Subject: Robots to fetch cases in our warehouses

Hello,

We run our own order warehouses, and our own fitters maintain everything in them. Walking and ladders now cost us more than packing. We want a case-handling robot that drives along the shelving, takes plastic totes off the shelves, carries eight of them per trip and puts them back. We would take 500 a year. We expect to pay a middle price, and we pay for the repairs.

The totes are Euro containers, 600 x 400 x 300 mm, up to 30 kg each. They stand end-on and flush with the shelf edge, with 75 mm between neighbours. Shelf levels run from 450 to 3,700 mm, on both sides of aisles 1,150 mm wide. The robot turns round at the aisle ends within a 1,800 mm circle. Clear height is 5.1 m everywhere. The mezzanine takes 950 kg per robot, loaded.

It should travel at 1.6 m/s and move a tote from a shelf to its own storage, 2 m higher or lower, within 15 s. It must run 6.5 hours between charges. Our supply for the charging docks is 48 V.

The halls are dry and dusty, 5 to 40 °C. The concrete has joints with steps of up to 3 mm. Pickers walk in the same aisles, so ISO 3691-4 applies, and a power cut must never let a load come down.

One fitter should be able to change a drive wheel in half an hour without a hoist. Two people must be able to push a dead robot out of an aisle.

Please tell us what you would build.

Regards,
Head of Operations

---

## What the aisle and the tote dictate

Half the aisle is 575 mm, so the far end of a flush tote lies 1,175 mm from the robot's centre line. Something must get behind it there, through a 75 mm gap.

Nine totes are on board at most, eight stored and one in hand: 270 kg. With a working mass of 500 kg empty, that is 770 kg. Much of it is high up, so I ramp at 0.5 m/s² and limit a quick stop to 0.8 m/s². From 1.8 m/s that takes 1.8²/(2 × 0.8) = 2.0 m.

## Storage behind, fork in front

Twin columns stand between eight trays and a fork that lifts, turns and reaches. The tote passes between the columns, whose flanges are 640 mm apart. A single central column would stand in its path.

| Choice | Taken | Rejected, and why |
|---|---|---|
| Mast | fixed, 4,625 mm | telescopic: nothing on site is lower than 5.1 m, so extra guides buy nothing |
| Reaching arms | two moving stages | one stage: to stay in its guide blocks at 850 mm stroke, its tail would lie 707 mm behind the slew axis; the aisle gives 575 |
| Slew drive | belt round the bearing's outer ring, motor at the side | gearmotor under the deck: it is 210 mm long, and 84 mm are free at the lowest position |
| Drive wheels | on rockers with the front casters | six wheels on a rigid frame: an uneven floor can unload a drive wheel |

The trays start at 630 mm and are 457 mm apart. Two 7 mm humps at each tray's front keep the tote in place. They stand at the sides, because the turning fork passes between them.

## Getting behind the tote

The fingers reach 1,227 mm from the slew axis, 52 mm beyond the tote. The push bar reaches 615 mm, enough to set a tote flush at 575. Bar and fingers are 612 mm apart, so even a tote that is a full 600 mm long at their height has 12 mm of play. The widest part that enters the shelf, the middle stage's rail, lies 256.5 mm from the fork's centre. It needs 57 mm of the 75 mm gap.

A belt pulls each middle stage. A second belt, anchored to the fixed arm, moves the inner stage twice as far. Each finger's shaft has a collar that takes the pull, so its small motor only swings it.

## Force and torque on each axis

| Axis | Needed | Available |
|---|---|---|
| Wheels | 770 × 0.5 + 2% rolling drag = 540 N | 2 × 48 N·m / 0.1 m = 960 N |
| Lift | (86 kg carriage and fork + 30) × 9.81 = 1.14 kN | 1.7 kN rated |
| Slew | 76 kg as a 740 × 590 block, 90°/s in 0.5 s: 18 N·m | 55 N·m |
| Reach | friction 0.5 × 294 N + 39 kg × 2 m/s² = 225 N; slowly over a tray's humps, about 230 N | 300 N |
| Finger | its own weight, about 0.05 N·m | 0.5 N·m |

Wheels and lift share one 1 kW motor size but not its brake, so the fitters stock two spares. The lift gears down 20:1 and then 40:60. Its 4 N·m brake holds 4 × 30 / 0.051 = 2.35 kN at the belts, twice the load.

Fork and tote hang 550 mm ahead of the mast: 76 × 9.81 × 0.55 = 410 N·m. Rollers 420 mm apart on two columns take it at about 0.5 kN each.

## Keeping the drive wheels down

Each rocker has its pivot 160 mm ahead of the wheel and 385 mm behind the caster. The wheel therefore gets about 385/545 = 70% of the rocker's load, as long as the rocker is off its stops. The wheel bolts straight to the reducer's flange, which runs in taper roller bearings.

## Materials and processes at 500 a year

This volume suits programs and simple tools. Press dies and large injection moulds would be spread over too few pieces.

| Pieces | Material | Process | What it asks of the shape |
|---|---|---|---|
| Base frame, carriage, head | S235 | laser, saw, brake, weld | mast pads and bearing seat are machined after welding |
| Columns | 6063-T6 | extrusion | one section holds cable box, belt space, roller rib and tray flange; 8.6 m a robot repays the die |
| Arms, fork frame | 6061-T6 | laser, mill | grooves 0.5 mm deep align the guides |
| Trays | DC01, 1.5 mm | laser, brake | straight bends only |
| Fork plate | 304, 3 mm | laser, brake, PTFE coat | front lips bent down 8 mm |
| Base, head and nose covers | ABS, 3 mm | vacuum forming | draft; 7 mm holes for M5 screws take up shrinkage |
| Gears, pins, shafts | C45 | turn, hob, mill | small reach gears have hardened teeth |
| Pivot sleeves | phosphor bronze | turn | pressed into the rockers |
| Charge contacts | brass C360, nickel | saw, drill | cable lug bears on the brass |

Servos, reducers, bearings, belts, guides, casters, battery, scanners and safety controller are bought.

## Power, cables and stopping for people

The battery holds 48 V × 42 Ah = 2.0 kWh. One cable hangs in a loop from the near column to the slew drive on the carriage. A second goes on from there through the 130 mm bore of the slewing bearing. The finger cables roll in troughs under the arms.

Two safety scanners watch 2.6 m ahead at speed, against the 2.0 m stop. That leaves 0.6 m, or 0.3 s at 1.8 m/s, for scanner, controller and drives to respond; their times must be added up before release. In a normal stop, a safety controller ramps the five servos down under power before it takes their torque away. Stop buttons sit on both columns, and rubber safety edges wrap both ends.

## Building it and mending it

Frame, wheel modules, lift shaft and electrics come first, then the wired columns on their dowels. The carriage, with its finished fork, slides on from above. Head, belts, covers and trays follow.

To change a wheel, the fitter removes the side cover, lifts the wheel with the rocker's jack screw and undoes six screws through a hole in the sill. Motor and wiring stay in place.

## Against the brief

| Target | Verdict |
|---|---|
| Eight totes of 30 kg | met in number: eight trays, and a ninth tote on the fork. The trays' strength isn't shown: the ribs, notched over the cross member, and their welds must be worked out for 30 kg |
| 1,150 mm aisle, both sides | met: 1,016 mm over the bumpers, 67 mm free each side; the fork turns 100° each way |
| 75 mm between totes | met: 57 mm needed; robot and totes together may be 18 mm out of place |
| 1,800 mm turning circle | met: 1,596 mm |
| 5.1 m height | met: 4,628 mm over the head cover's screws |
| Levels 450 to 3,700 mm | met: fork plate from 400 to over 4,000 mm |
| 950 kg loaded | 770 kg estimated; to be weighed |
| 1.6 m/s | met forward by the drives: 1.8 m/s, if ISO 3691-4 allows it in these aisles; to be tested in reverse with the fork up, where the speed is capped |
| 15 s a tote | to be tested: four strokes 3.4 s, lift 4 s, turn 1 s, fingers 0.9 s; 5.7 s remain for ramps |
| 6.5 h | to be tested: allows 310 W on average from a full, new battery; the average draw and a reserve for ageing must be worked out first |
| 48 V supply | missed on the supply alone: the battery is 48 V nominal, but its 15 cells fill at 15 × 3.65 = 55 V, so each dock gets a step-up charger for 55 V and 28 A |
| 3 mm joints | to be tested, rolling and from a standstill: a start with the loaded rear casters against a step needs an estimated 1.35 kN, above the 960 N rating but within the wheel servos' short peak of 2 × 140 N·m / 0.1 m = 2.8 kN. With 70% of an estimated 4.3 kN on the rockers, the drive wheels then need a tyre friction of 1.35 / 3.0 = 0.45; where they slip, the robot backs off and takes the step with a run |
| Dust, 5 to 40 °C | to be tested |
| ISO 3691-4 | open: the standard asks for 0.5 m free beside the path where people walk, and these aisles leave 67 mm. I need your answer on access, marking and speed there before release; stopping and stability are to be tested |
| Power cut | met: a spring brake holds the lift, with 2.35 kN at the belts against 1.14 kN |
| Wheel in half an hour | to be tested |
| Pushing a dead robot out | missed at steps: starting a loaded robot against a 3 mm step takes more than two people; whether two people clear the step with a run must be tried. Larger casters, or a wedge to lay at the joint, must be worked out; neither is in the model yet. To lift the drive wheels, each side cover has a capped 25 mm hole over the jack screw, because the cover itself must move out 161 mm to clear the column, and the aisle leaves 80. The screw's lock nut comes first: a long 13 mm socket, about 18 mm across and hollow for at least 31 mm, passes the hole with 3.5 mm all round, slips over the screw's head and runs the nut up. Then a socket 15 mm across passes with 5 mm all round, down to the screw's head 84 mm below the deck; this is to be tried with the fork low |
| Middle price | not costed |

Weak spots:
- A quick stop in reverse with the fork raised needs a tyre friction of about 0.35, so wet or dusty floors lengthen it. With the fork up, the safety controller therefore caps the reverse speed so that the robot still stops within the scanners' field at the friction measured on dusty concrete; trips get slower. The cap is set once that friction has been measured.
- If the spring brakes close at speed, the empty robot's rear casters unload at an estimated 1.4 m/s² and the frame nods onto the rocker stops. Brakes and drag must stay under 500 kg × 1.4 m/s² = 700 N at the tyres, and two brakes like the lift's would give 2 × 4 × 16 / 0.1 = 1,280 N. The wheel servos therefore have brakes of 1.4 N·m, which give 450 N; with 2% rolling drag that makes 550 N empty and 600 N loaded. To stop the loaded robot within the scanners' 2.6 m, brakes and drag must still give at least 770 kg × 1.8² / (2 × 2.6) = 480 N, and more once the way covered before the brakes bite is taken off the 2.6 m; both limits are to be tested.
- Below the lift hood's top at 385 mm the fork can't turn, so it turns first and then goes down.

design.py (build123d, millimetres) builds the pieces and their assembly, and ends with product, the parts list, where each made piece names the folder of its shop programs. Its other words: bodies: what moves as one, the first standing still; joins: how the copies of a body hold; joints: a tree, each at 0 in the pose drawn; stops: copies that meet at the end of a range; couples: gears, screws, belts and cables; rolls: how it runs on the floor; cables: drawn only; order: each copy with the way it comes from, and how far; show: about six seconds of the product at work; along: threaded on before the wire is fixed; carries: the load of its use; yearly: how many are made in a year; spec: the ratings, loads, sizes and flows of such a product; drives: what moves each axis; tools: tool points with their payload; harnesses: wires and cables with their ends, holds and runs, cut to length. Part 1 of 5:

FILE: design.py
"""Case-handling robot: a differential-drive base, a twin-column mast with eight trays, and a fork that lifts, slews and reaches."""
import contextlib
import functools
import math

from build123d import *


# ---------------------------------------------------------------- sizes
SIDES = (-1, 1)  # near, far
PITCH = {3: 0.5, 4: 0.7, 5: 0.8, 6: 1, 8: 1.25, 10: 1.5, 12: 1.75}  # ISO 261 coarse
CLEAR = {3: 3.4, 4: 4.5, 5: 5.5, 6: 6.6, 8: 9, 10: 11, 12: 13.5, 14: 15.5}  # ISO 273 medium
FIT, INSERT_D = 0.02, 4  # a reamed seat is this much under for a press fit, over for a slip fit; hole for an M3 heat-set insert
TENSION_SLOT = (11, 6)  # lets an M5 screw move 3 each way to tension a belt


def mirrored(points):
    return [(u, s * v) for u, v in points for s in SIDES]


def corners(du, dv, u=0, v=0):
    return [(u + a * du / 2, v + b * dv / 2) for a in SIDES for b in SIDES]


def polar(r, angle, u=0, v=0):
    return u + r * math.cos(math.radians(angle)), v + r * math.sin(math.radians(angle))


def bolt_circle(d, count=4, u=0, v=0):
    return [polar(d / 2, (k + 0.5) * 360 / count, u, v) for k in range(count)]


def shifted(points, u, v):
    return [(a + u, b + v) for a, b in points]


def tan(angle):
    return math.tan(math.radians(angle))


# Base skin
BASE_R, BASE_HALF, BASE_CORNER = 785, 495, 250
SKIRT_Z, DECK_Z, REAR_Z, HATCH_Z = 30, 240, 265, 215
WALL, DRAFT, DECK_EDGE, SEAM = 3, 3, 20, 1
REAR_SEAM, FRONT_SEAM = -290, 310
HATCH_HALF, HATCH_FRONT, HATCH_CORNER, HATCH_RIM = 283, 520, 90, 22
SLOT_X, SLOT_Z, SLOT_CUTTER, SLOT_INSET = 590, (152, 178), 63, 22
BUMPER_X, BUMPER_Z, BUMPER_H, BUMPER_T, BUMPER_LEAD_Y = 480, (45, 105), 22, 14, 100
HOOD_FRONT, HOOD_TOP, HOOD_SLOPE = -52, 385, 17
GUARD_Z, GUARD_SCREWS = 292, [(0, -43), (0, 43)]
PANEL_AT, PANEL_BUTTONS, PANEL_SCREWS = (-578, -345), (-42, -8, 34), [(0, -32), (0, 32)]
AERIAL_AT = (540, 405)
HATCH_SLOTS, DECK_SLOTS = mirrored([(68, 192)]), mirrored([(356, 420)])

# Base frame
PLATE, FLOOR_Z, FRAME_Z, FRAME_INSET = 10, 40, 175, 25
SILL_Y, CHEEK_Y = 465, 290
WALL_X = {"rear": -305, "middle": -65, "front": 420}
PAD_T, PAD_STOCK, FOOT_T, POST_D = 14, 1, 20, 16
COVER_HOLE = 7  # leaves an M5 screw room for the shrinkage and warmth of a formed cover
CASTERS, CASTER_H, CASTER_TRAIL, CASTER_D, CASTER_BOLTS, CASTER_TURN = corners(1090, 730), 135, 30, 100, corners(70, 70), 30
CASTER_WAY, CASTER_BRIDGE_T = 174, 8
SCANNER_X, BRIDGE_Z, SENSOR_SCREWS = 722, 105, [(0, -38), (0, 38)]
SKIRT_SCREW_Z, SIDE_TABS, END_TABS = 75, (-240, 250), (-14, 14, 166, 194)
FRONT_POSTS, REAR_POSTS = mirrored([(398, 442), (680, 160)]), mirrored([(-390, 420), (-680, 160)])
SIDE_POSTS, HATCH_POSTS, HOOD_POSTS = [(210, 430), (290, 430)], mirrored([(120, 128), (445, 128)]), mirrored([(-240, 228), (-150, 228)])
POSTS = {"Deck post": FRONT_POSTS + mirrored(SIDE_POSTS), "Rear post": REAR_POSTS, "Hatch post": HATCH_POSTS}  # welded; the tall hood posts are screwed on once the mast pads are faced
RAILS, RAIL_W, RAIL_T = {"near": (-254, 185), "power": (-60, FRAME_Z), "signal": (60, FRAME_Z), "far": (254, 185)}, 30, 3  # the outer two pass over the lift bearings
CHARGE_X, CHARGE_Y, CHARGE_Z, CHARGE_SCREWS = -735, 30, 75, [(-12, 0), (12, 0)]
CONTACT, CONTACT_X, CONTACT_SCREWS = (40, 20), (-55, 23), [(0, -12), (0, 12)]  # its face stands 8 out of the skirt, between the safety edges
SHACKLE_D, SHACKLE_HOLES = 30, [(-355, 120), (350, 135)]
# Electric units: length, width, height, screw, places on the floor plate
UNITS = {"Battery": (200, 440, 180, 8, [(-460, 0)]), "Base drive": (130, 90, 40, 4, [(150, -200), (150, 200), (325, -200)]),
         "Computer": (130, 120, 50, 4, [(325, 200)]), "Converter": (110, 60, 35, 4, [(325, -95)]), "Fuse block": (120, 70, 35, 4, [(155, -70)]),
         "Brake chopper": (120, 60, 40, 4, [(155, 50)]), "Contactor": (50, 55, 70, 4, [(-365, -310)]), "Safety controller": (130, 100, 45, 4, [(555, -110)])}
SOCKETS = {"Battery": {}, "Base drive": {"motor": (-30, -14, "MR60"), "feedback": (-30, 14, "Micro-Fit 2x3"), "dc": (10, 0, "XT90"), "bus": (45, 0, "Nano-Fit 2x3"), "speed": (45, -26, "Nano-Fit 2x2")},
           "Computer": {"dc": (-14, -40, "Micro-Fit 2x2"), "front": (20, 0, "RJ45"), "rear": (-45, 30, "RJ45"), "usb": (-45, -10, "USB-A"), "radio": (45, 30, "SMA")},
           "Converter": {"in": (-35, 0, "XT30"), "out": (35, 0, "Micro-Fit 2x1")}, "Brake chopper": {"dc": (35, -15, "XT60")},
           "Fuse block": {"in": (-48, -15, "terminals"), 1: (-15, -20, "XT90"), 2: (-15, 22, "XT90"), 3: (15, -20, "XT90"), "chopper": (15, 22, "XT60"), "converter": (45, 22, "XT30"), "mast": (45, -20, "XT60")},
           "Contactor": {"main": (0, 12, "terminals"), "coil": (0, -18, "Micro-Fit 2x2")},
           "Safety controller": {"in": (-45, 22, "Micro-Fit 2x10"), "out": (5, 22, "Micro-Fit 2x7"), **{k: (x, -32, "Nano-Fit 2x2") for k, x in enumerate((-10, 30, -50), 1)}}}
SOCKET_H, SOCKET_SIZES = 3, {"MR60": (12, 22), "XT90": (14, 24), "XT60": (12, 19), "RJ45": (17, 17), "USB-A": (11, 19), "terminals": (14, 30), "Micro-Fit 2x10": (12, 36), "Micro-Fit 2x7": (12, 27)}
CONTROL_AT, CONTROL_SIZE, CONTROL_HOLES, BOARD_T, PILLAR_H = (325, 35), (160, 120), corners(150, 110) + [(0, -55), (0, 55), (-75, 0), (75, 0)], 1.6, 10

# Sockets of the two boards: x, y, turn, and the net of each pin. Sockets that take the same plug carry the same voltages on the same pins
DRIVE_BUS = "CANH CANL {sto}_1 {sto}_2 HALT COM_{k}"  # each COM is the return of an isolated interface, and has a fuse of its own
MAST_BUS, CASES = DRIVE_BUS.format(sto="STO", k=4), "CASE_A1 CASE_A2 CASE_B1 CASE_B2"
SAFETY_IN = "+24V GND CANH CANL TEST_A TEST_B STOP_A2 STOP_B2 EDGE_A2 EDGE_B2 FIELD_F1 FIELD_F2 FIELD_R1 FIELD_R2 LOW HOME TOP_1 TOP_2 RESET MIRROR"
SAFETY_OUT = f"+24V GND COIL HALT STO_1 STO_2 LIFT_STO_1 LIFT_STO_2 {CASES}"
CONTROL_SOCKETS = {"J1": (62, -42, 0, "+24V_IN GND"), "J2": (-62, -42, 0, DRIVE_BUS.format(sto="STO", k=1)), "J3": (-42, -42, 0, DRIVE_BUS.format(sto="STO", k=2)),
                   "J4": (-22, -42, 0, DRIVE_BUS.format(sto="LIFT_STO", k=3)), "J11": (44, -42, 0, MAST_BUS),
                   "J5": (22, -42, 0, "TEST_A STOP_A1 TEST_B STOP_B1 +24V LOW +24V TOP_1 +24V LAMP"), "J6": (22, 44, 0, "STOP_A1 STOP_A2 STOP_B1 STOP_B2 +24V HOME +24V TOP_2 +24V LAMP"),
                   "J7": (56, 44, 0, f"+24V GND FIELD_F1 FIELD_F2 {CASES} TEST_A EDGE_A1 TEST_B EDGE_B1"), "J8": (-56, 44, 0, f"+24V GND FIELD_R1 FIELD_R2 {CASES} EDGE_A1 EDGE_A2 EDGE_B1 EDGE_B2"),
                   "J9": (-32, 44, 0, "+24V START +24V RESET COIL GND TEST_A MIRROR"), "J10": (-14, 44, 0, "+24V GND CANH CANL"), "J13": (-58, 20, 0, "+24V COM_5 CANH CANL -"),
                   "J12": (62, -12, 90, SAFETY_IN), "J14": (62, 21, 90, SAFETY_OUT + " - -")}
FORK_SOCKETS = {"J1": (42, -27, 0, "+48V GND CANH CANL"), "J2": (-42, -27, 0, "NEAR_M1 NEAR_M2 +3V3 GND NEAR_A NEAR_B"), "J3": (18, -27, 0, "FAR_M1 FAR_M2 +3V3 GND FAR_A FAR_B"),
                "J4": (-4, -27, 0, "+24V GND CANH CANL"), "J5": (-22, -27, 0, "+24V GND TOTE")}

# Servos and reducers: flange, motor pilot, bolt circle, screw, shaft; reducer body, pilot, bolt circle, screw, shaft, shaft length, length
LARGE = dict(flange=80, spigot=70, motor_pcd=90, motor_screw=5, motor_shaft=19, body=90, pilot=68, pcd=80, screw=6, shaft=22, out=46, long=105, key=(6, 6, 32), end_screw=8)
SMALL = dict(flange=60, spigot=50, motor_pcd=70, motor_screw=4, motor_shaft=14, body=60, pilot=40, pcd=52, screw=5, shaft=14, out=35, long=80, key=(5, 5, 22), end_screw=5)
HUB = dict(LARGE, pilot=94, pcd=108, key=None)  # a wheel drive reducer: the wheel's flat back bolts to its output flange, and is free after 5 of pilot
SERVOS = {"Wheel servo": (LARGE, 165), "Lift servo": (LARGE, 165), "Slew servo": (SMALL, 130), "Reach servo": (SMALL, 140)}

# Wheel modules: each rocker is a bogie for a drive wheel and the front caster, and gives the wheel 70% of their load whatever the floor
WHEEL_D, WHEEL_W, WHEEL_WEB, WHEEL_Y, AXLE_Z = 200, 40, 12, 425, 100
CASTER_X, ROCKER_Y = CASTERS[-1]
ROCKER_T, ROCKER_TOP, PIVOT_X, PIVOT_D, PIVOT_PLAY, SLEEVE_D, SLEEVE_L = 20, 125, 160, 20, 0.8, 32, 80
ROCKER_SWING, STOP_X, RUBBER_STOP, ROCKER_WAY = 2, (-100, 380), (40, 15, 8, 9), (30, 78)  # a buffer: diameter, height, thread and length of its stud
SEAT_W, TOW_X, TOW_Z, TOW_WAY = 100, 82, 50, 25  # the jack screw, run down onto the floor plate, lifts the wheel, to change it or to push a dead robot; in an aisle it is reached through a capped hole in the side cover
HUB_FACE = WHEEL_Y - WHEEL_W / 2
HUB_NOSE, HUB_FLANGE, HUB_BOLTS, WHEEL_BOLTS = HUB_FACE - ROCKER_Y + ROCKER_T / 2, (120, 10), bolt_circle(HUB["pcd"], 8), bolt_circle(52, 6)

# Mast
MAST_X, COLUMN_D, COLUMN_OUT, COLUMN_IN = -190, 150, 445, 365
COLUMN_WALL, COLUMN_BOX, RIB_W, FLANGE_Y = 5, 400, 20, 320  # section
FOOT_Z, SPLICE_Z, HEAD_Z, TOP_Z = FRAME_Z + PAD_T + FOOT_T, 2695, 4490, 4625
VOID_Y = (COLUMN_BOX + COLUMN_OUT) / 2
PORTS = corners(132, 27, 0, VOID_Y)
DOWEL, DOWEL_PORTS, DOWEL_PLAY = (12, 40), PORTS[::3], 0.2  # these line the roller ribs up at the splice; the play takes the error in their pitch
PAD_X, PAD_W, PAD_BOLTS, FOOT_DOWEL, FOOT_DOWEL_Y = (-100, 90), 30, (305, 384, 418, 452), (10, 30), 345  # the front pad stays clear of the tyre with the rocker's stop squeezed flat
CLEAT, CLEAT_PLAY = (15, 40, 65), 0.3  # under the head, before and behind each column
FOOT_BOLTS, FOOT_DOWELS = [(x, y) for x in PAD_X for y in PAD_BOLTS], [(x, FOOT_DOWEL_Y) for x in PAD_X]
COLLAR_H, COLLAR_T, SPLICE_SCREWS = 90, 3, [(x, z) for x in (-38, 0, 38) for z in (-25, 25)]
HEAD_W, HEAD_L, HEAD_T, HEAD_POSTS = 224, 916, 5, mirrored([(0, 250)])
HEAD_SLOT = (64, -375)
STOP_AT, STOP_SCREWS = (22, 1262), [(0, -32), (0, 75)]
LIMIT_Z, HOME_Z, SWITCH_Y, SWITCH_SCREWS, SWITCH_WAY = 4410, 420, 355, (25, 60), 9
BUFFER_AT, HEAD_BUFFER = (25, 348), (30, 40, 6, 9)
LIFT_BUFFER_AT, LIFT_BUFFER, STRIKER = (42, 332), (50, 50, 10, 18), (60, 56)  # the two lower buffers stop the loaded carriage from full speed in 17, of the 29 that it has above the covers
LOW_Z = FOOT_Z + LIFT_BUFFER[1] + PLATE + 15  # the lower limit switch trips 15 above the buffers; from the home switch down, the lift is held to 100 mm/s

# Trays and totes
TRAYS, TRAY_PITCH, TRAY_Z = 8, 457, 630
TRAY_X, TRAY_HALF, TRAY_T, TRAY_LIP, TRAY_STOP, TRAY_RIB_Y = (-424, 152.5), (207, 226), 1.5, 16, 35, 170  # its lips open toward the fork, and steer the tote in
RAMP_H, RAMP_ANGLE, RAMP_Y = 7, 20, (135, 210)  # two humps keep a tote on its tray in an emergency stop; the fork slews between them
TRAY_LEAD, FORK_LEAD = 6, 8  # the edges that a tote crosses are bent down so far
TRAY_BEND = 2
MEMBER, MEMBER_HALF, MEMBER_DROP, MEMBER_BOLTS = (25, 40, 3), 360, 34, corners(684, 18)
TOTE, TOTE_X, TOTE_DRAWN = (600, 400, 300), -133, 12

# Lift
LIFT_RANGE = (-3457, 259)  # from buffer to buffer; the lowest pick, with the fork plate 400 high, lies 21 above the lower ones
SHAFT_Z, SHAFT_D, SHAFT_HALF, IDLER_Z = 135, 40, 398, 4558
LIFT_TEETH, LIFT_PITCH, LIFT_OD, LIFT_BELT_Y, LIFT_BELT = 40, 8, 100.5, 382.5, (25, 2.2)  # HTD 8M: a back of 2.2 and teeth of 3.4
GEAR_M, PINION_TEETH, GEAR_TEETH, GEAR_Y, PINION_ANGLE, LIFT_MOTOR_Y = 3, 40, 60, 132, 68, 100
PINION_X, PINION_Z = polar(GEAR_M * (PINION_TEETH + GEAR_TEETH) / 2, PINION_ANGLE, MAST_X, SHAFT_Z)
GEAR_PLATE_T, GEAR_PLATE_STEP, GEAR_BEARING, GEAR_SEAT, GEAR_SHOULDER = 25, -48, (68, 21), 67.99, 62  # one plate holds the reducer's pilot and a 3008 bearing, in K7, beside the gear
GEAR_PLATE_Y = LIFT_MOTOR_Y + PLATE - GEAR_PLATE_T / 2
GEAR_PLATE_FEET, GEAR_BEARING_SCREWS = [(x, GEAR_PLATE_Y) for x in (-225, -160, -95)], bolt_circle(78, 3)
GEAR_AT, GEAR_PLATE_CLAMPS = (MAST_X - PINION_X, SHAFT_Z - PINION_Z), [(-50, -75), (25, -75), (-70, -200), (15, -200)]  # from the pinion; four holes hold the plate on the mill
SHAFT_KEY, SHAFT_KEYS, SHAFT_HUB, FLANGE_T, FLANGE_BOLTS = (12, 8, 40), (-372, 142, 372), (70, 20), 15, [(-72, 0), (72, 0)]
TAKE_UP_CHEEK, TAKE_UP_SCREW, TAKE_UP_FLAT, JACK_L, JACK_DOG, JACK_SEAT = 20.5, 34, 7.5, 96, (6, 4), (6.5, 2)
JACK_SEATS = mirrored([(0, LIFT_BELT_Y + s * TAKE_UP_SCREW) for s in SIDES])

# Carriage; heights from the top of its deck
CARRIAGE_Z, SIDE_PLATE_Y, BEAM, DECK_HALF, DECK_FRONT, DECK_RIB_Y = 3766, 355, (60, 40, 4), 190, 465, 175
ROLLER_D, ROLLER_W, ROLLER_STAND, ROLLER_Z, THRUST_Z = 32, 16, 8, (-20, 400), (60, 260)
ROLLER_X, ROLLER_HOLE, ROLLER_STUD = (RIB_W + ROLLER_D) / 2, 10.1, 26  # each eccentric stud turns in a plain hole until its roller touches, and a nut locks it
ANCHOR_Z, ANCHOR_L, ANCHOR_BOLTS, JAW_SCREWS = 160, 120, (-36, -12, 12, 36), (-48, -24, 0, 24, 48)
ANCHOR_X, ANCHOR_SLOT = MAST_X + LIFT_OD / 2 + 10, CLEAR[6] + LIFT_PITCH + 1  # the near anchor slides over a whole tooth, to match the two belts
STRAP, STRAP_L, TRIM_GAP, TRIM_LUG, TRIM_SCREW_L = (20, 15), 96, 10, (20, 20, 15), 40  # a jack screw on its strap sets it and carries the load
SIDE_PLATE_CLAMPS = [(-100, 0), (-100, 240), (-200, 160)]  # these holes hold the near side on the mill
JAW, JAW_BED, JAW_SQUEEZE, JAW_GROOVE, JAW_TEETH = (7, 38), (9.5, 35.5), 0.2, (6, 3.4), [LIFT_PITCH * (k - 6.5) for k in range(14)]
SLEW_DRIVE_AT, SMALL_DRIVE_SCREWS = (-45, 195), [(-56, 0), (56, 0)]

SMALL_DRIVE_SOCKETS = {"in": (-50, -15, 7.5, "Mini-Fit 2x4"), "through": (-50, -15, 23, "Mini-Fit 2x4"), "motor": (50, 15, 20, "MR30"), "feedback": (50, -15, 20, "Micro-Fit 2x3")}

# Slew
SLEW_X, SLEW_RANGE, RING_H, RING_OD, RING_TEETH = 360, 100, 25, 253.5, 160  # HTD 5M
RING_INNER_BOLTS, RING_OUTER_BOLTS, RING_DOWELS, RING_SEAT = bolt_circle(160, 8), bolt_circle(225, 8), bolt_circle(225, 2), (190.1, 2)
SLEW_MOTOR_AT, SLEW_MOTOR_Z, SLEW_TEETH, SLEW_OD, SLEW_PLATE_SCREWS = (-41, -315), 40, 32, 49.8, (-26, 0, 26)
SLEW_PLATE_SLOTS = [(SLEW_MOTOR_AT[0] + x, SLEW_MOTOR_Z - PLATE / 2) for x in SLEW_PLATE_SCREWS]
SLEW_STOP, SLEW_STOP_R, SLEW_DOG, SLEW_STOPS = (25, 20), 160, 39, (-72, 150)  # the posts meet 2 degrees beyond the range

# Fork; from the slew axis at the underside of its frame, with the arms drawn in
FORK_FRONT, FORK_SEAM, FORK_NOSE, FORK_HALF, FORK_H = -348, 252, 390, 296, 245
NOSE_R, NOSE_CORNER, SHOULDER_Z, SHOULDER_ANGLE, FORK_DRAFT, RIM_Y = 560, 60, (118, 163), 15, 1.5, 254
RIM_SCREWS, SKIRT_SCREWS, NOSE_SCREWS = (-320, -50, 220), (-300, 200), mirrored([(272, 150)])
FORK_PLATE_Z, FORK_PLATE_HALF, FORK_POSTS = 45, 206, mirrored([(-315, 175), (-60, 175), (195, 175)])
FORK_LIP_X, FORK_LIP_Y = -397, (48, 150)  # the camera looks out and up between the two lips
BULKHEAD_T, BULKHEAD_SCREWS, BULKHEAD_WAYS = 4, [(234, y) for y in (-195, -60, 60, 195)], (-162, 150)
BULKHEAD_BACK, WAY_Z = FORK_SEAM + BULKHEAD_T, 36
FORK_BOARD_AT, FORK_BOARD_SIZE, FORK_BOARD_HOLES = (-70, 165), (130, 90), corners(120, 80)
REACH_DRIVE_AT, DETECTOR_AT, CAMERA_X, CAMERA_SCREWS = (85, 175), (-155, 95), -330, [(0, -30), (0, 30)]
COUNTERSINK, CAPTIVE_WASHERS = 6.8, 1.5  # ISO 10642 M3; DIN 7980 and ISO 7092 for M3
STROKE, REACHED, OVERRUN = 850, 705, 4  # the rubber stops lie this far beyond each end of the working stroke
REACH_RANGE = (-REACHED - OVERRUN, STROKE - REACHED + OVERRUN)
ARM_Z, ARM_T, OUTER_T, INNER_Y, MIDDLE_Y, OUTER_Y = (107, 225), 6, 8, 223, 244, 266
ARM_TIP, MIDDLE_TIP, ARM_END, OUTER_END = -377, -287, 290, 270
OUTER_SCREWS, OUTER_DOWELS, FORK_DOWEL = (-320, -180, -40, 100, 240), (-290, 200), (4, 16)
DOWEL_GRIP, DOWEL_SLOT = 10, (6, 4.1)  # two dowels are pressed so deep into the slew ring and into each outer arm; the frame takes one in a hole, the other in a slot that points at it
FRAME_HOLES = [RING_DOWELS[0], *mirrored([(OUTER_DOWELS[1], OUTER_Y)])]
FRAME_SLOTS = [(RING_DOWELS[1], 90), *[(p, 0) for p in mirrored([(OUTER_DOWELS[0], OUTER_Y)])]]  # place and angle
GUIDE_X, GUIDE_L, GUIDE_H, INNER_GUIDE_Z, MIDDLE_GUIDE_Z = 2.5, 575, 16, 200, 165  # MGN15
RAIL_SEAT, BLOCK_SEAT, SEAT_DEPTH = 15.05, 32.15, 0.5  # milled grooves line rails and blocks up, on their lower flanks; both faces have them, so that an arm serves either side
GUIDE_HOLES = [40 * k - 280 for k in range(15)]
GUIDE_SCREWS, BLOCK_X, BLOCK_L, BLOCK_SCREWS = GUIDE_HOLES[::2], (-256, -164), 42, corners(20, 25)
ARM_TEETH, ARM_PITCH, ARM_OD, ARM_BELT, IDLER_W = 20, 5, 30.7, (9, 2), 11.5  # HTD 5M
REACH_X, REACH_Z, REACH_IDLER_X, DOUBLER_X, DOUBLER_Z = 278, 60, -259.5, (-269, 251), 138
MIDDLE_CLAMP_X, INNER_CLAMP_X, ARM_ANCHOR_X, ARM_ANCHOR_Z = 233, 212, -231, 100
CLAMP_L, CLAMP_TEETH, CLAMP_SCREWS, ARM_ANCHOR_SCREWS = 34, [ARM_PITCH * (k - 2.5) for k in range(6)], [(-7, 7), (7, 7)], (-11, 11)
CLAMP_W, CLAMP_SLOT, CLAMP_GAP, ANCHOR_STEP, ANCHOR_STRAND = 14, 9.5, (3.2, 0.6), 22, DOUBLER_Z - ARM_OD / 2 - ARM_ANCHOR_Z
REACH_GEAR_M, REACH_GEAR_TEETH, REACH_MOTOR_Y, REACH_GEAR_Y = 1, 40, 80, 101
REACH_MOTOR_X = REACH_X + REACH_GEAR_M * REACH_GEAR_TEETH
REACH_D, REACH_BEARING, REACH_SEAT = 12, 24, 23.99  # F6901 on h6, in K7
REACH_HALF, REACH_KEY, REACH_KEYS, REACH_FEET = OUTER_Y + 5.5, (4, 4, 16), (-251, 105, 251), (-20, 20)
PUSH_X, PUSH_Z, PUSH_BAR, PUSH_SCREWS, PUSH_PAD = 244 - OVERRUN, 168, (10, 50), (-13, 13), 3
ARM_STOP = (INNER_CLAMP_X - (CLAMP_L + STROKE + OVERRUN + FORK_DOWEL[0]) / 2 - 0.2, 161)  # a pin in the middle arm catches the inner arm's clamp if its belt should fail
FINGER_Y, FINGER_Z, FINGER_L, FINGER_BLOCK, FINGER_SCREWS = 238.5, 174, 100, (85, 25, 32), corners(60, 24, 42, 0)
FINGER_SHAFT, FINGER_HUB, FINGER_JOURNAL, FINGER_POCKET = 12, 12, 16, 16
FINGER_SWING, FINGER_PIN, FINGER_STOP_R, FINGER_STOP_DEPTH = 90, (2.5, 22), 13.5, 15

# Cable ways
FLOOR_MOUNTS = {"front sensors": (590, 85, 0), "front data": (570, -14, 0), "rear sensors": (-605, 150, 90), "rear data": (-520, 245, 0)}
WALL_MOUNTS = {"wall 1": -10, "wall 2": -130, "wall 3": -250}
JUNCTION_Z, JUNCTION_SCREWS, JUNCTION_WAY = 2560, (-24, 24), 14
TRUNK_X, TRUNK_WAY, TIE_HOLE, TIE_HOLES = -34, 25, 18, (-12, 12)
TRUNK_TIES = (500, 780, 1060, 1400, 1720, 2040, 2360, 2580, 3050, 3340, 3640, 3940, 4270)  # each tie is passed round the trunk through two finger holes in the column's inner wall
PLUG_Z, PLUG_WAY, SERVICE_LOOP = SPLICE_Z + 170, 40, 60  # the plug pair is drawn out through a capped hole above the splice plate; each of its leads has a loop
LOOP_CLIP, LOOP_D, FEED_D = (-30, 60), 10, 7.5
BEAM_CLIPS, DECK_CLIP, FORK_CLIP = (-300, -215), (225, 0), (150, 0)
ROLL_Y, ROLL_FIXED, ROLL_AT = 217, -253, (172, 86)  # each finger cable rolls in a U under its arm
TROUGH_X, TROUGH_W, TROUGH_WALL, TROUGH_T, TROUGH_SCREWS = -5, 10, (450, 20, 54), 2, [(x, 13) for x in (-200, 0, 200)]  # two bent walls guide the U, and the inner one the tote
FENDER, FENDER_AT, FENDER_RAMP, FENDER_SCREWS, FENDER_SINK = (110, 20, 10), (122, 180), 30, [(35, 0), (95, 0)], (8, 5)  # it centres the tote, and holds it 8 off the clip and the U
ARM_CLIPS = {"tip": (-245, FINGER_Z), "slot": (15, FINGER_Z)}
ARM_WAY_X, ARM_WAY_R = (25, 95, 160), 25  # between its clips the cable lies sunk in a slot of the arm
FORK_TIES, MOUNT_H, TIE_PITCH = mirrored([(-215, 135), (-95, 135), (30, 135), (150, 135)]), 5, 145

# ---------------------------------------------------------------- features
UP, DOWN, FORE, AFT, FAR, NEAR = (0, 0, 1), (0, 0, -1), (1, 0, 0), (-1, 0, 0), (0, 1, 0), (0, -1, 0)
CUT, KEEP = Mode.SUBTRACT, Mode.INTERSECT


def across(s):
    return 0, s, 0


def spot(axis, w, u, v):
    """The point at w along the axis; u and v are the two other coordinates, in the order x, y, z."""
    return {"x": (w, u, v), "y": (u, w, v), "z": (u, v, w)}[axis]


def at(x=0, y=0, z=0, way=UP, side=None):
    """A place whose own z points the given way, and its own x to the given side."""
    return Location(Plane((x, y, z), x_dir=side or (FAR if abs(way[0]) == 1 else FORE), z_dir=way))


def block(x0, x1, y0, y1, z0, z1, mode=Mode.ADD):
    with Locations(((x0 + x1) / 2, (y0 + y1) / 2, (z0 + z1) / 2)):
        Box(abs(x1 - x0), abs(y1 - y0), abs(z1 - z0), mode=mode)


def boss(d, a, b, points=((0, 0),), axis="z", mode=Mode.ADD):
    with Locations(*[at(*spot(axis, (a + b) / 2, *p), {"x": FORE, "y": FAR, "z": UP}[axis]) for p in points]):
        Cylinder(d / 2, abs(b - a), mode=mode)


def bore(d, a, b, points=((0, 0),), axis="z"):
    boss(d, a, b, points, axis, CUT)


def blind_tap(d, a, b, points=((0, 0),), axis="z"):
    """A thread from a to b, drilled three pitches deeper."""
    bore(d, a, b, points, axis)
    bore(round(d - PITCH[d] + 0.01, 1), a, b + math.copysign(3 * PITCH[d], b - a), points, axis)


def bore_at(d, depth, places):
    with Locations(*places):
        Cylinder(d / 2, 2 * depth, mode=CUT)


def patch(u0, u1, v0, v1, r=0, mode=Mode.ADD):
    with Locations(((u0 + u1) / 2, (v0 + v1) / 2)):
        if r:
            RectangleRounded(abs(u1 - u0), abs(v1 - v0), r, mode=mode)
        else:
            Rectangle(abs(u1 - u0), abs(v1 - v0), mode=mode)


def outline(points, mode=Mode.ADD):
    area = sum(a[0] * b[1] - a[1] * b[0] for a, b in zip(points, points[1:] + points[:1]))
    Polygon(*(points if area > 0 else points[::-1]), align=None, mode=mode)


def turned(points):
    """A half section of (diameter, z) corners; a third number chamfers that corner."""
    with BuildSketch(Plane.XZ) as section:
        outline([(p[0] / 2, p[1]) for p in points])
        for d, z, size in (p for p in points if len(p) == 3):
            chamfer(section.vertices().sort_by_distance((d / 2, z, 0))[0], size)
    return section.sketch


def reamed_hole(d, depth):
    with BuildPart() as hole:  # it ends in the drill's point
        revolve(turned([(0, 0), (d, 0), (d, depth), (0, depth + 0.3 * d)]), Axis.Z)
    return hole.part


def channel(plane, width, back, legs, t, r):
    """The section of a bent U: its back's outer face at height back, its legs ending at height legs."""
    way = math.copysign(1, legs - back)
    with BuildSketch(plane) as section:
        patch(-width / 2, width / 2, back, legs + way * 50, r + t)
        patch(t - width / 2, width / 2 - t, back + way * t, legs + way * 40, r, CUT)
        patch(-width, width, legs, legs + way * 60, mode=CUT)
    return section.sketch


def bent_lip(root, angle, t, r, *legs):
    """The section of a lip that leaves a sheet's upper face at root, heading that angle in plan. Each leg is a bend (upward if positive) and the straight after it."""
    out = Vector(*polar(1, angle))
    with BuildSketch(Plane(root, x_dir=out, z_dir=out.cross(Vector(UP)))) as section:
        with BuildLine():
            tips = []
            for below in (0, t):
                tip, slope = (0, -below), 0
                for bend, straight in legs:
                    arc = JernArc(tip, polar(1, slope), r + (below if bend > 0 else t - below), bend)
                    slope += bend
                    tip = PolarLine(arc @ 1, straight, slope) @ 1
                tips.append(tip)
            Line((0, 0), (0, -t))
            Line(*tips)
        make_face()
    return section.sketch


def gear_section(module, teeth, backlash):
    """Involute teeth of 20 degrees, the first centred on +x."""
    r = module * teeth / 2
    base, root, tip = r * math.cos(math.radians(20)), r - 1.25 * module, r + module
    involute = lambda radius: math.degrees(math.tan(math.acos(base / radius)) - math.acos(base / radius))
    half = lambda radius: 90 / teeth - math.degrees(backlash / 2 / r) + involute(r) - involute(max(radius, base))
    start = max(base, root)
    radii = [start, (start + tip) / 2, tip]
    with BuildSketch() as tooth:
        with BuildLine():
            for s in SIDES:
                ThreePointArc(*[polar(radius, s * half(radius)) for radius in radii])
            Line(polar(tip, -half(tip)), polar(tip, half(tip)))
            Polyline(polar(start, -half(root)), polar(root - 1, -half(root)), polar(root - 1, half(root)), polar(start, half(root)))
        make_face()
    with BuildSketch() as section:
        Circle(root)
        with PolarLocations(0, teeth):
            add(tooth.sketch)
    return section.sketch


def key_seat(key, d, z):
    """A DIN 6885 seat on the +x side of a shaft along z."""
    with BuildSketch(Plane.YZ.offset(d / 2 - KEY_DEPTH[key[0]])) as seat:
        with Locations((0, z)):
            SlotOverall(key[2], key[0], rotation=90)
    return seat.sketch


def tension_slots(points):
    with BuildSketch(Plane.XZ) as plan:
        with Locations(*points):
            SlotOverall(*TENSION_SLOT)
    return plan.sketch


def keyway_top(key, d):
    return d / 2 - KEY_DEPTH[key[0]] + key[1] + 0.3


KEY_DEPTH = {4: 2.5, 5: 3, 6: 3.5, 12: 5}  # DIN 6885 t1
BACKLASH = {GEAR_M: 0.3, REACH_GEAR_M: 0.1}


def on_skirt(x, y, angle, z):
    """A place on the drafted skirt above the point x, y of its lower edge, looking out at that angle."""
    return Pos(x, y, z) * Rot(0, 0, angle) * Pos(-(z - SKIRT_Z) * tan(DRAFT), 0, 0) * Rot(0, 90 - DRAFT, 0)


GUARD_PLACE = Pos(HOOD_FRONT - (GUARD_Z - HATCH_Z) * tan(HOOD_SLOPE), GEAR_Y, GUARD_Z) * Rot(0, 90 - HOOD_SLOPE, 0)
LAMP_PLACES = [Pos(0, s * (HEAD_L / 2 - 70 * tan(DRAFT)), 70) * Rot(0, 0, s * 90) * Rot(0, 90 - DRAFT, 0) for s in SIDES]
TRAY_LEVELS = [TRAY_Z + k * TRAY_PITCH for k in range(TRAYS)]


def unit_screws(name):
    length, width, _, screw, _ = UNITS[name]
    return corners(length + 3 * screw, width - 4 * screw)


def clip_offset(d):
    return d / 2 + 7


# ---------------------------------------------------------------- skin
def base_plan(inset, z):
    with BuildSketch(Plane.XY.offset(z)) as plan:
        Circle(BASE_R - inset)
        Rectangle(2 * BASE_R + 100, 2 * (BASE_HALF - inset), mode=KEEP)
        fillet(plan.vertices().filter_by(lambda v: abs(v.Y) > BASE_CORNER), BASE_CORNER - inset)
    return plan.sketch


@functools.cache
def base_skin(top, wall=0, below=0):
    """The base's outer body; with wall, the room inside it."""
    with BuildPart() as skin:
        extrude(base_plan(wall - below * tan(DRAFT), SKIRT_Z - below), top - wall - SKIRT_Z + below, taper=DRAFT)
        fillet(skin.edges().group_by(Axis.Z)[-1], DECK_EDGE - wall)
        if top > DECK_Z:  # the rear cover ramps down to the deck
            with BuildSketch(Plane.XZ):
                outline([(REAR_SEAM - 90, DECK_Z + 30 - 1.05 * wall), (REAR_SEAM + 30, DECK_Z - 10 - 1.05 * wall), (REAR_SEAM + 60, 0), (900, 0), (900, 300), (REAR_SEAM - 90, 300)])
            extrude(amount=600, both=True, mode=CUT)
            ramp = skin.faces().filter_by(GeomType.PLANE).filter_by(lambda f: 0.9 < f.normal_at().Z < 0.99)[0]
            fillet(ramp.edges().sort_by(Axis.X)[:-1], 12 - wall)
    return skin.part


def slot_track(s):
    """The middle line of the scanner slot round the end s."""
    with BuildSketch() as end:
        add(base_plan(SLOT_INSET - SLOT_CUTTER / 2, 0))
        patch(s * SLOT_X, s * 900, -600, 600, mode=KEEP)
    return Wire(end.edges().filter_by(GeomType.CIRCLE))


def slots(z, points, length, width):
    with BuildSketch(Plane.XY.offset(z)) as plan:
        with Locations(*points):
            SlotOverall(length, width)
    return plan.sketch


def deck_slots():
    return slots(DECK_Z, DECK_SLOTS, 56, 14)


def hatch_slots():
    return slots(HATCH_Z, HATCH_SLOTS, 155, 11)


def panel_opening():
    return slots(REAR_Z, [PANEL_AT], 122, 50)


def contact_windows():
    with BuildSketch(Plane.YZ.offset(-BASE_R)) as windows:
        with Locations(*[(s * CHARGE_Y, CHARGE_Z) for s in SIDES]):
            RectangleRounded(CONTACT[0] + 6, CONTACT[1] + 6, 4)
    return windows.sketch


def column_opening(s):
    with BuildSketch(Plane.XY.offset(DECK_Z)) as plan:
        patch(MAST_X - COLUMN_D / 2 - 2, MAST_X + COLUMN_D / 2 + 2, s * (HATCH_HALF - 10), s * (COLUMN_OUT + 2), 5)
    return plan.sketch


def end_cover(s, top, seam, posts):
    with BuildPart() as cover:
        add(base_skin(top))
        add(base_skin(top, WALL, 10), mode=CUT)
        block(seam + s * SEAM, s * 900, -600, 600, 0, 300, KEEP)
        with BuildSketch(Plane.XY.offset(SLOT_Z[0])):  # the scanner looks out here
            add(Face(slot_track(s).offset_2d(SLOT_CUTTER / 2)))
        extrude(amount=SLOT_Z[1] - SLOT_Z[0], dir=UP, mode=CUT)
        bore(COVER_HOLE, top - 10, top, posts)
        bore_at(COVER_HOLE, 8, [on_skirt(*polar(BASE_R, a), a, SKIRT_SCREW_Z) for a in END_TABS])
        bore(9, s * 750, s * 800, [(s * BUMPER_LEAD_Y, z) for z in BUMPER_Z], "x")
    return cover.part


def hatch_plan(grow, z, rear=HOOD_FRONT - 150):
    with BuildSketch(Plane.XY.offset(z)) as plan:
        patch(rear, HATCH_FRONT + grow, -HATCH_HALF - grow, HATCH_HALF + grow, HATCH_CORNER + grow)
    return plan.sketch


def make_front_cover():
    with BuildPart() as cover:
        add(end_cover(1, DECK_Z, FRONT_SEAM, FRONT_POSTS))
        extrude(hatch_plan(SEAM, DECK_Z - 10), 20, mode=CUT)
        extrude(deck_slots(), -10, mode=CUT)
        bore(10.5, DECK_Z - 10, DECK_Z, [AERIAL_AT])
    return cover.part


def make_rear_cover():
    with BuildPart() as cover:
        add(end_cover(-1, REAR_Z, REAR_SEAM, REAR_POSTS))
        extrude(panel_opening(), -10, mode=CUT)
        bore(INSERT_D, REAR_Z - 10, REAR_Z, shifted(PANEL_SCREWS, *PANEL_AT))
        extrude(contact_windows(), 25, dir=FORE, mode=CUT)
    return cover.part


def make_far_side_cover():
    with BuildPart() as cover:
        add(base_skin(DECK_Z))
        add(base_skin(DECK_Z, WALL, 10), mode=CUT)
        block(REAR_SEAM, FRONT_SEAM, HATCH_HALF + SEAM, 600, 0, 300, KEEP)
        extrude(column_opening(1), -10, mode=CUT)
        bore(COVER_HOLE, DECK_Z - 10, DECK_Z, SIDE_POSTS)
        bore(TOW_WAY, DECK_Z - 10, DECK_Z, [(TOW_X, ROCKER_Y)])
        bore_at(COVER_HOLE, 8, [on_skirt(x, BASE_HALF, 90, SKIRT_SCREW_Z) for x in SIDE_TABS])
    return cover.part


def other_hand(piece):
    with BuildPart() as other:
        add(piece)
        mirror(about=Plane.XZ, mode=Mode.REPLACE)
    return other.part


def make_near_side_cover():
    return other_hand(make_far_side_cover())


def hatch_dish(wall):
    """All that lies under the hatch's upper face, or with wall under its lower face."""
    with BuildPart() as dish:
        block(HOOD_FRONT - 190, HATCH_FRONT + 40, -HATCH_HALF - 40, HATCH_HALF + 40, HATCH_Z - 40, DECK_Z - wall)
        extrude(hatch_plan(wall * tan(22.5) - HATCH_RIM, DECK_Z - wall), HATCH_Z - DECK_Z, taper=45, mode=CUT)
        fillet(dish.faces().sort_by(Axis.Z)[-1].inner_wires()[0].edges(), 12 - wall)
        fillet(dish.edges().filter_by_position(Axis.Z, HATCH_Z - wall - 0.1, HATCH_Z - wall + 0.1), 9 + wall)
    return dish.part


def make_hatch():
    with BuildPart() as hatch:
        add(hatch_dish(0))
        add(hatch_dish(WALL), mode=CUT)
        extrude(hatch_plan(0, HATCH_Z - 10), 50, mode=KEEP)
        block(HOOD_FRONT + SEAM, -400, -400, 400, 0, 300, CUT)
        extrude(hatch_slots(), -WALL, mode=CUT)
        bore(CLEAR[5], HATCH_Z - WALL, HATCH_Z, HATCH_POSTS[:2])  # the rear pair locates it
        bore(COVER_HOLE, HATCH_Z - WALL, HATCH_Z, HATCH_POSTS[2:])
    return hatch.part


def hood_skin(wall=0, below=0):
    z0, z1, rear, front = HATCH_Z - below, HOOD_TOP - wall, REAR_SEAM + wall, HOOD_FRONT - wall / math.cos(math.radians(HOOD_SLOPE))
    lean = lambda z, angle: (z - HATCH_Z) * tan(angle)
    with BuildPart() as skin:
        with BuildSketch(Plane.XZ):
            outline([(rear + lean(z0, 5), z0), (front - lean(z0, HOOD_SLOPE), z0), (front - lean(z1, HOOD_SLOPE), z1), (rear + lean(z1, 5), z1)])
        extrude(amount=400, both=True)
        with BuildSketch(Plane.YZ):
            outline([(s * (HATCH_HALF - wall - lean(z, 5)), z) for s, z in ((-1, z0), (1, z0), (1, z1), (-1, z1))])
        extrude(amount=400, both=True, mode=KEEP)
        fillet(skin.edges().filter_by_position(Axis.Z, z0 + 1, z1 + 1), DECK_EDGE - wall)
    return skin.part


def make_lift_hood():
    with BuildPart() as hood:
        add(hood_skin())
        add(hood_skin(WALL, 10), mode=CUT)
        bore_at(66, 8, [GUARD_PLACE])  # the pinion reaches through
        bore(COVER_HOLE, HOOD_TOP - 10, HOOD_TOP, HOOD_POSTS)
        bore_at(INSERT_D, 8, [GUARD_PLACE * Pos(*p) for p in GUARD_SCREWS])
    return hood.part


def guard_skin(wall=0):
    with BuildPart() as skin:
        with BuildSketch(Plane.XZ):
            with Locations((0, -24)):
                Circle(70 - wall)
            patch(-80, 80, -1, 60, mode=KEEP)
        extrude(amount=40, both=True)
        with BuildSketch(Plane.YZ):
            outline([(wall - 34, -1), (34 - wall, -1), (27 - wall, 50), (wall - 27, 50)])
        extrude(amount=80, both=True, mode=KEEP)
        fillet(skin.edges().filter_by_position(Axis.Z, 5, 60), 8 - wall)
    return skin.part


def make_gear_guard():
    with BuildPart() as guard:
        block(-72, 72, -52, 52, 0, 2)
        add(guard_skin())
        add(guard_skin(2), mode=CUT)
        block(-80, 80, -60, 60, -5, 0, CUT)
        bore(CLEAR[3], 0, 2, GUARD_SCREWS)
    return guard.part


def head_skin(wall=0, below=0):
    inset = wall - below * tan(DRAFT)
    with BuildPart() as skin:
        with BuildSketch(Plane.XY.offset(-below)):
            RectangleRounded(HEAD_W - 2 * inset, HEAD_L - 2 * inset, 24 - inset)
        extrude(amount=TOP_Z - HEAD_Z - wall + below, taper=DRAFT)
        fillet(skin.edges().group_by(Axis.Z)[-1], 12 - wall)
    return skin.part


def head_slot():
    return slots(TOP_Z - HEAD_Z, [HEAD_SLOT], 44, 14)


def make_head_cover():
    with BuildPart() as cover:
        add(head_skin())
        add(head_skin(WALL, 10), mode=CUT)
        bore(COVER_HOLE, 100, 150, HEAD_POSTS)
        extrude(head_slot(), -10, mode=CUT)
        bore_at(10.5, 8, LAMP_PLACES)
    return cover.part


def fork_plan(inset, z):
    with BuildSketch(Plane.XY.offset(z)) as plan:
        with Locations((FORK_NOSE - NOSE_R, 0)):
            Circle(NOSE_R - inset)
        patch(FORK_FRONT - 80 + inset, 500, inset - FORK_HALF, FORK_HALF - inset, mode=KEEP)
        fillet(plan.vertices().filter_by(lambda v: abs(v.Y) > 100), NOSE_CORNER - inset)
    return plan.sketch


@functools.cache
def fork_skin(wall=0, below=0):
    with BuildPart() as skin:
        extrude(fork_plan(wall - below * tan(FORK_DRAFT), -below), SHOULDER_Z[0] + below, taper=FORK_DRAFT)
        extrude(skin.faces().sort_by(Axis.Z)[-1], SHOULDER_Z[1] - SHOULDER_Z[0], taper=SHOULDER_ANGLE)
        extrude(skin.faces().sort_by(Axis.Z)[-1], FORK_H - wall - SHOULDER_Z[1], taper=FORK_DRAFT)
        fillet(skin.edges().group_by(Axis.Z)[-1], 7 - wall)
    return skin.part


def make_far_fork_panel():
    points = [(FORK_HALF, 0)]
    for z, lean in zip((*SHOULDER_Z, FORK_H), (FORK_DRAFT, SHOULDER_ANGLE, FORK_DRAFT)):
        points.append((points[-1][0] - (z - points[-1][1]) * tan(lean), z))
    with BuildPart() as panel:
        with BuildSketch(Plane.YZ.offset(FORK_FRONT)):
            with BuildLine():
                FilletPolyline(*points, (RIM_Y, FORK_H), radius=7)
                offset(amount=WALL, side=Side.LEFT)
            make_face()
        extrude(amount=FORK_SEAM - SEAM - FORK_FRONT, dir=FORE)
        bore(CLEAR[4], FORK_H - WALL, FORK_H, [(x, OUTER_Y) for x in RIM_SCREWS])
        bore_at(CLEAR[4], 8, [Pos(x, FORK_HALF, PLATE / 2) * Rot(FORK_DRAFT - 90, 0, 0) for x in SKIRT_SCREWS])
    return panel.part


def make_near_fork_panel():
    return other_hand(make_far_fork_panel())


def nose_vents():
    with BuildSketch(Plane.YZ.offset(FORK_NOSE)) as vents:
        for r in (62, 84):
            SlotArc(CenterArc((0, 15), r, 35, 110, mode=Mode.PRIVATE), 9)
        with Locations((0, 195)):
            SlotOverall(150, 9)
    return vents.sketch


def make_fork_nose():
    with BuildPart() as nose:
        add(fork_skin())
        add(fork_skin(WALL, 10), mode=CUT)
        block(FORK_SEAM, 500, -400, 400, 0, 300, KEEP)
        extrude(nose_vents(), 40, dir=AFT, mode=CUT)
        bore(CLEAR[4], FORK_H - WALL, FORK_H, NOSE_SCREWS)
        bore(CLEAR[4], FORK_NOSE - 10, FORK_NOSE, [(0, PLATE / 2)], "x")
    return nose.part


def make_switch_panel():
    with BuildPart() as panel:
        with BuildSketch():
            SlotOverall(140, 80)
        extrude(amount=2)
        bore(22.3, 0, 2, [(x, 0) for x in PANEL_BUTTONS])  # IEC 60947-5-1 mounting holes
        bore(CLEAR[3], 0, 2, PANEL_SCREWS)
    return panel.part


# ---------------------------------------------------------------- base frame
def make_floor_plate():
    with BuildPart() as plate:
        extrude(base_plan(FRAME_INSET, 0), PLATE)
        with BuildSketch():
            for s in SIDES:  # wheel and hub openings
                patch(-100, 100, s * (WHEEL_Y - 28), s * (WHEEL_Y + 28), 6)
                patch(-62, 62, s * (ROCKER_Y - 28), s * WHEEL_Y, 6)
            for x, y in CASTERS:  # the casters' openings run out at the corners
                with Locations(Pos(x, y) * Rot(0, 0, math.copysign(90 - math.copysign(CASTER_TURN, x), y))):
                    Circle(CASTER_WAY / 2)
                    patch(0, CASTER_WAY, -50, 50)
        extrude(amount=PLATE, mode=CUT)
        bore(80, 0, PLATE)  # the floor camera looks through
        bore(POST_D + 0.1, 0, PLATE, [p for points in POSTS.values() for p in points])
        bore(RUBBER_STOP[2], 0, PLATE, mirrored([(x, ROCKER_Y) for x in STOP_X]))
        bore(CLEAR[8], 0, PLATE, HOOD_POSTS + GEAR_PLATE_FEET)
        bore(CLEAR[6], 0, PLATE, shifted(CHARGE_SCREWS, CHARGE_X, 0))
        bore(3, 0, PLATE, shifted(CONTROL_HOLES, *CONTROL_AT))
        for name, (*_, screw, places) in UNITS.items():
            bore(screw, 0, PLATE, [p for place in places for p in shifted(unit_screws(name), *place)])
    return plate.part

def make_sill():
    with BuildPart() as sill:
        with BuildSketch(Plane.XZ):
            outline([(-470, FLOOR_Z), (470, FLOOR_Z), (470, 130), (440, FRAME_Z), (-330, FRAME_Z), (-470, 100)])
        extrude(amount=PLATE / 2, both=True)
        bore(70, -PLATE, PLATE, [(0, AXLE_Z)], "y")  # the wheel's screws are reached through here
        bore(2 * PIVOT_D, -PLATE, PLATE, [(PIVOT_X, AXLE_Z)], "y")  # drill, reamer and pivot pin pass here
        bore(SHACKLE_D, -PLATE, PLATE, SHACKLE_HOLES, "y")  # the robot is hoisted and lashed by these
    return sill.part


def make_cross_wall():
    half = SILL_Y - PLATE / 2
    with BuildPart() as wall:
        with BuildSketch(Plane.YZ):
            patch(-half, half, FLOOR_Z, FRAME_Z)
            for y, z in RAILS.values():
                patch(y - RAIL_W / 2, y + RAIL_W / 2, FLOOR_Z, z)
            for y in (-160, 0, 160):
                patch(y - 55, y + 55, 75, 140, 20, CUT)
        extrude(amount=PLATE / 2, both=True)
        for y, z in RAILS.values():
            blind_tap(5, z, z - 10, [(0, y)])
    return wall.part


def make_front_wall():
    width, z = ROCKER_WAY
    with BuildPart() as wall:
        add(make_cross_wall())
        with BuildSketch(Plane.YZ):  # the rockers pass through
            for s in SIDES:
                patch(s * ROCKER_Y - width / 2, s * ROCKER_Y + width / 2, z, 250, 6)
        extrude(amount=PLATE, both=True, mode=CUT)
    return wall.part


def make_middle_wall():
    half = CHEEK_Y - PLATE / 2
    with BuildPart() as wall:
        with BuildSketch(Plane.YZ):
            patch(-half, half, FLOOR_Z, FRAME_Z)
            for y in (-190, 0, 190):
                patch(y - 55, y + 55, 75, 140, 20, CUT)
        extrude(amount=PLATE / 2, both=True)
    return wall.part


def make_bearing_cheek():
    rear, front = WALL_X["rear"] + PLATE / 2 - MAST_X, WALL_X["middle"] + PLATE / 2 - MAST_X
    with BuildPart() as cheek:
        with BuildSketch(Plane.XZ):
            patch(rear, front, FLOOR_Z, FRAME_Z)
            patch(-25, 25, SHAFT_Z - 25, 250, 24, CUT)  # the lift shaft is lowered in
            patch(rear - 20, rear + 34, 148, 250, 10, CUT)  # cable way
        extrude(amount=PLATE / 2, both=True)
        bore(CLEAR[14], -PLATE, PLATE, shifted(FLANGE_BOLTS, 0, SHAFT_Z), "y")  # their play lets the flange bearings be tightened where the shaft lies
    return cheek.part


def mast_pad(stock):
    with BuildPart() as pad:  # all four pads are faced and drilled in one setting after welding, as the mast's datum
        block(-PAD_W / 2, PAD_W / 2, CHEEK_Y - PLATE / 2, SILL_Y + PLATE / 2, 0, PAD_T + stock)
        bore(12, 0, 2 * PAD_T, [(0, y) for y in PAD_BOLTS])
        bore(FOOT_DOWEL[0] - FIT, 0, 2 * PAD_T, [(0, FOOT_DOWEL_Y)])
    return pad.part


def make_mast_pad():
    return mast_pad(0)


def lift_motor_plate_blank():
    foot, (x, z) = FLOOR_Z - PINION_Z, GEAR_AT
    with BuildPart() as plate:
        with BuildSketch(Plane.XZ):
            outline([(x - 50, foot - PAD_STOCK), (54, foot - PAD_STOCK), (46, 0), (-46, 0), (x - 50, z + 20)])
            Circle(47)
        extrude(amount=GEAR_PLATE_T / 2, both=True)
        bore(GEAR_SHOULDER, -GEAR_PLATE_T, GEAR_PLATE_T, [(0, 0), GEAR_AT], "y")
    return plate.part


def make_lift_motor_plate():
    foot, face = FLOOR_Z - PINION_Z, GEAR_PLATE_T / 2
    with BuildPart() as plate:  # both seats, the reducer's face and the foot are cut in one set-up; they fix the gears' centre distance and keep them parallel
        add(lift_motor_plate_blank())
        block(-150, 150, -face, face, foot - PLATE, foot, CUT)
        block(-150, 150, -face, face - PLATE, GEAR_PLATE_STEP, 60, CUT)
        bore(LARGE["pilot"], -face, face, axis="y")
        bore(GEAR_SEAT, -face, GEAR_BEARING[1] - face, [GEAR_AT], "y")
        bore(CLEAR[6], -face, face, bolt_circle(LARGE["pcd"]), "y")
        blind_tap(5, -face, 11 - face, shifted(GEAR_BEARING_SCREWS, *GEAR_AT), "y")
        blind_tap(8, foot, foot + 14, [(x - PINION_X, 0) for x, _ in GEAR_PLATE_FEET])
        bore(CLEAR[6], -face, face, GEAR_PLATE_CLAMPS, "y")
    return plate.part


def make_pivot_lug():
    wall = WALL_X["front"] - PLATE / 2 - PIVOT_X
    with BuildPart() as lug:
        with BuildSketch(Plane.XZ) as side:
            outline([(-45, FLOOR_Z - AXLE_Z), (wall, FLOOR_Z - AXLE_Z), (wall, -25), (30, 25), (-24, 25)])
            fillet(side.vertices().group_by(Axis.Y)[-1], 15)
        extrude(amount=PLATE / 2, both=True)
        bore(PIVOT_D, -PLATE, PLATE, axis="y")
    return lug.part


def make_caster_bridge():
    top = CASTER_H + CASTER_BRIDGE_T
    with BuildPart() as bridge:
        extrude(channel(Plane.XZ, 200, top, FLOOR_Z, CASTER_BRIDGE_T, 10), 50, both=True)
        bore(CLEAR[8], CASTER_H, top, CASTER_BOLTS)
    return bridge.part


def make_sensor_bridge():
    with BuildPart() as bridge:
        extrude(channel(Plane.YZ, 116, BRIDGE_Z, FLOOR_Z, 4, 5), 30, both=True)
        bore(32, BRIDGE_Z - 4, BRIDGE_Z)
        bore(4, BRIDGE_Z - 4, BRIDGE_Z, SENSOR_SCREWS)
    return bridge.part


def skirt_tab(back, foot):
    """A tab whose sloping edge lies against the skirt; x = 0 is the skirt's lower edge."""
    edge = lambda z: -WALL - 0.1 - (z - SKIRT_Z) * tan(DRAFT)
    with BuildPart() as tab:
        with BuildSketch(Plane.XZ):
            outline([(-back, foot), (edge(foot), foot), (edge(90), 90), (-FRAME_INSET, 90), (-FRAME_INSET, 65)])
        extrude(amount=PLATE / 2, both=True)
        bore_at(5, 13, [on_skirt(0, 0, 0, SKIRT_SCREW_Z)])
        bore_at(4.2, 16, [on_skirt(0, 0, 0, SKIRT_SCREW_Z)])
    return tab.part


def make_side_tab():
    return skirt_tab(FRAME_INSET, 60)


def make_end_tab():
    return skirt_tab(60, FLOOR_Z)


def post(length):
    with BuildPart() as bar:
        boss(POST_D, 0, length)
        blind_tap(5, length, length - 10)
    return bar.part


def make_deck_post():
    return post(DECK_Z - WALL - SKIRT_Z)


def make_rear_post():
    return post(REAR_Z - WALL - SKIRT_Z)


def make_hatch_post():
    return post(HATCH_Z - WALL - SKIRT_Z)


def make_hood_post():
    length = HOOD_TOP - WALL - FLOOR_Z
    with BuildPart() as bar:
        with BuildSketch():
            RegularPolygon(POST_D / 2, 6, major_radius=False)
        extrude(amount=length)
        blind_tap(8, 0, 14)
        blind_tap(5, length, length - 10)
    return bar.part


def make_head_post():
    return post(TOP_Z - WALL - HEAD_Z - HEAD_T)


def make_cable_rail():
    with BuildPart() as rail:
        with BuildSketch():
            patch(WALL_X["rear"] - 9, WALL_X["front"] + 9, -RAIL_W / 2, RAIL_W / 2, 3)
        extrude(amount=RAIL_T)
        bore(CLEAR[5], 0, RAIL_T, [(WALL_X["rear"], 0), (WALL_X["front"], 0)])
    return rail.part


def make_contact_block():
    half, top = CHARGE_Y + CONTACT[0] / 2, CHARGE_Z - CONTACT[1] / 2 - FLOOR_Z
    with BuildPart() as holder:
        block(-20, 20, -half, half, 0, top)
        blind_tap(5, top, top - 16, mirrored(shifted(CONTACT_SCREWS, 0, CHARGE_Y)))
        bore(6, 0, top, CHARGE_SCREWS)
    return holder.part


def make_charge_contact():
    (width, height), (face, back) = CONTACT, CONTACT_X
    with BuildPart() as contact:  # its cable lug is screwed straight onto the brass
        block(face, back, -width / 2, width / 2, -height / 2, height / 2)
        bore(CLEAR[5], -height, height, CONTACT_SCREWS)
        blind_tap(8, back, back - 16, axis="x")
    return contact.part


# ---------------------------------------------------------------- wheel modules
def make_rocker():
    rim, nose = RUBBER_STOP[0] / 2, CASTER_H + PLATE
    rear, front = (FLOOR_Z + RUBBER_STOP[1] + round((abs(x - PIVOT_X) + rim - 1) * tan(ROCKER_SWING), 1) for x in STOP_X)
    tail, heel, waist, tip = STOP_X[0] - rim, STOP_X[1] + rim, ROCKER_WAY[1] + 18, CASTER_X + SEAT_W / 2 - 8
    with BuildPart() as rocker:
        with BuildSketch(Plane.XZ) as side:
            outline([(tail, rear), (STOP_X[1] - rim - 10, rear), (STOP_X[1] - rim, front), (heel, front), (heel + 6, waist), (445, waist), (490, nose), (tip, nose), (tip, nose + 15), (490, nose + 32),
                     (heel - 70, 140), (PIVOT_X - 15, 140), (TOW_X + 20, ROCKER_TOP), (-50, ROCKER_TOP), (tail, rear + 25)])
            with Locations((0, AXLE_Z)):
                Circle(66)
            fillet(side.edges().filter_by(GeomType.CIRCLE).vertices(), 10)
        extrude(amount=ROCKER_T / 2, both=True)
        bore(HUB["pilot"], -ROCKER_T, ROCKER_T, [(0, AXLE_Z)], "y")
        bore(SLEEVE_D, -ROCKER_T, ROCKER_T, [(PIVOT_X, AXLE_Z)], "y")
        bore(CLEAR[6], -ROCKER_T, ROCKER_T, shifted(HUB_BOLTS, 0, AXLE_Z), "y")
        bore(8, 0, ROCKER_TOP, [(TOW_X, 0)])
        bore(CLEAR[8], rear + 20, ROCKER_TOP, [(TOW_X, 0)])
    return rocker.part


def make_caster_seat():
    with BuildPart() as seat:
        with BuildSketch():
            RectangleRounded(SEAT_W, SEAT_W, 8)
        extrude(amount=PLATE)
        bore(CLEAR[8], 0, PLATE, CASTER_BOLTS)
    return seat.part


def make_pivot_sleeve():
    end, face = SLEEVE_L / 2 - 0.5, ROCKER_T / 2
    with BuildPart() as sleeve:  # pressed into the rocker, 0.06 tight
        revolve(turned([(PIVOT_D, -end), (38, -end, 0.5), (38, -face), (SLEEVE_D + 0.06, -face), (SLEEVE_D + 0.06, face), (31, face + 2), (31, end, 0.5), (PIVOT_D, end, 0.5)]), Axis.Z)
    return sleeve.part


def make_pivot_pin():
    end, d = SLEEVE_L / 2 + PLATE, PIVOT_D - 0.1  # the sleeve's bore closes by half of this play when it is pressed in
    groove = end + PIVOT_PLAY
    with BuildPart() as pin:
        revolve(turned([(0, -end - 5), (28, -end - 5), (28, -end), (d, -end), (d, groove, 1), (12, groove), (12, groove + 1.35), (15, groove + 1.35), (15, groove + 6, 1), (0, groove + 6)]), Axis.Z)  # DIN 6799 groove
    return pin.part
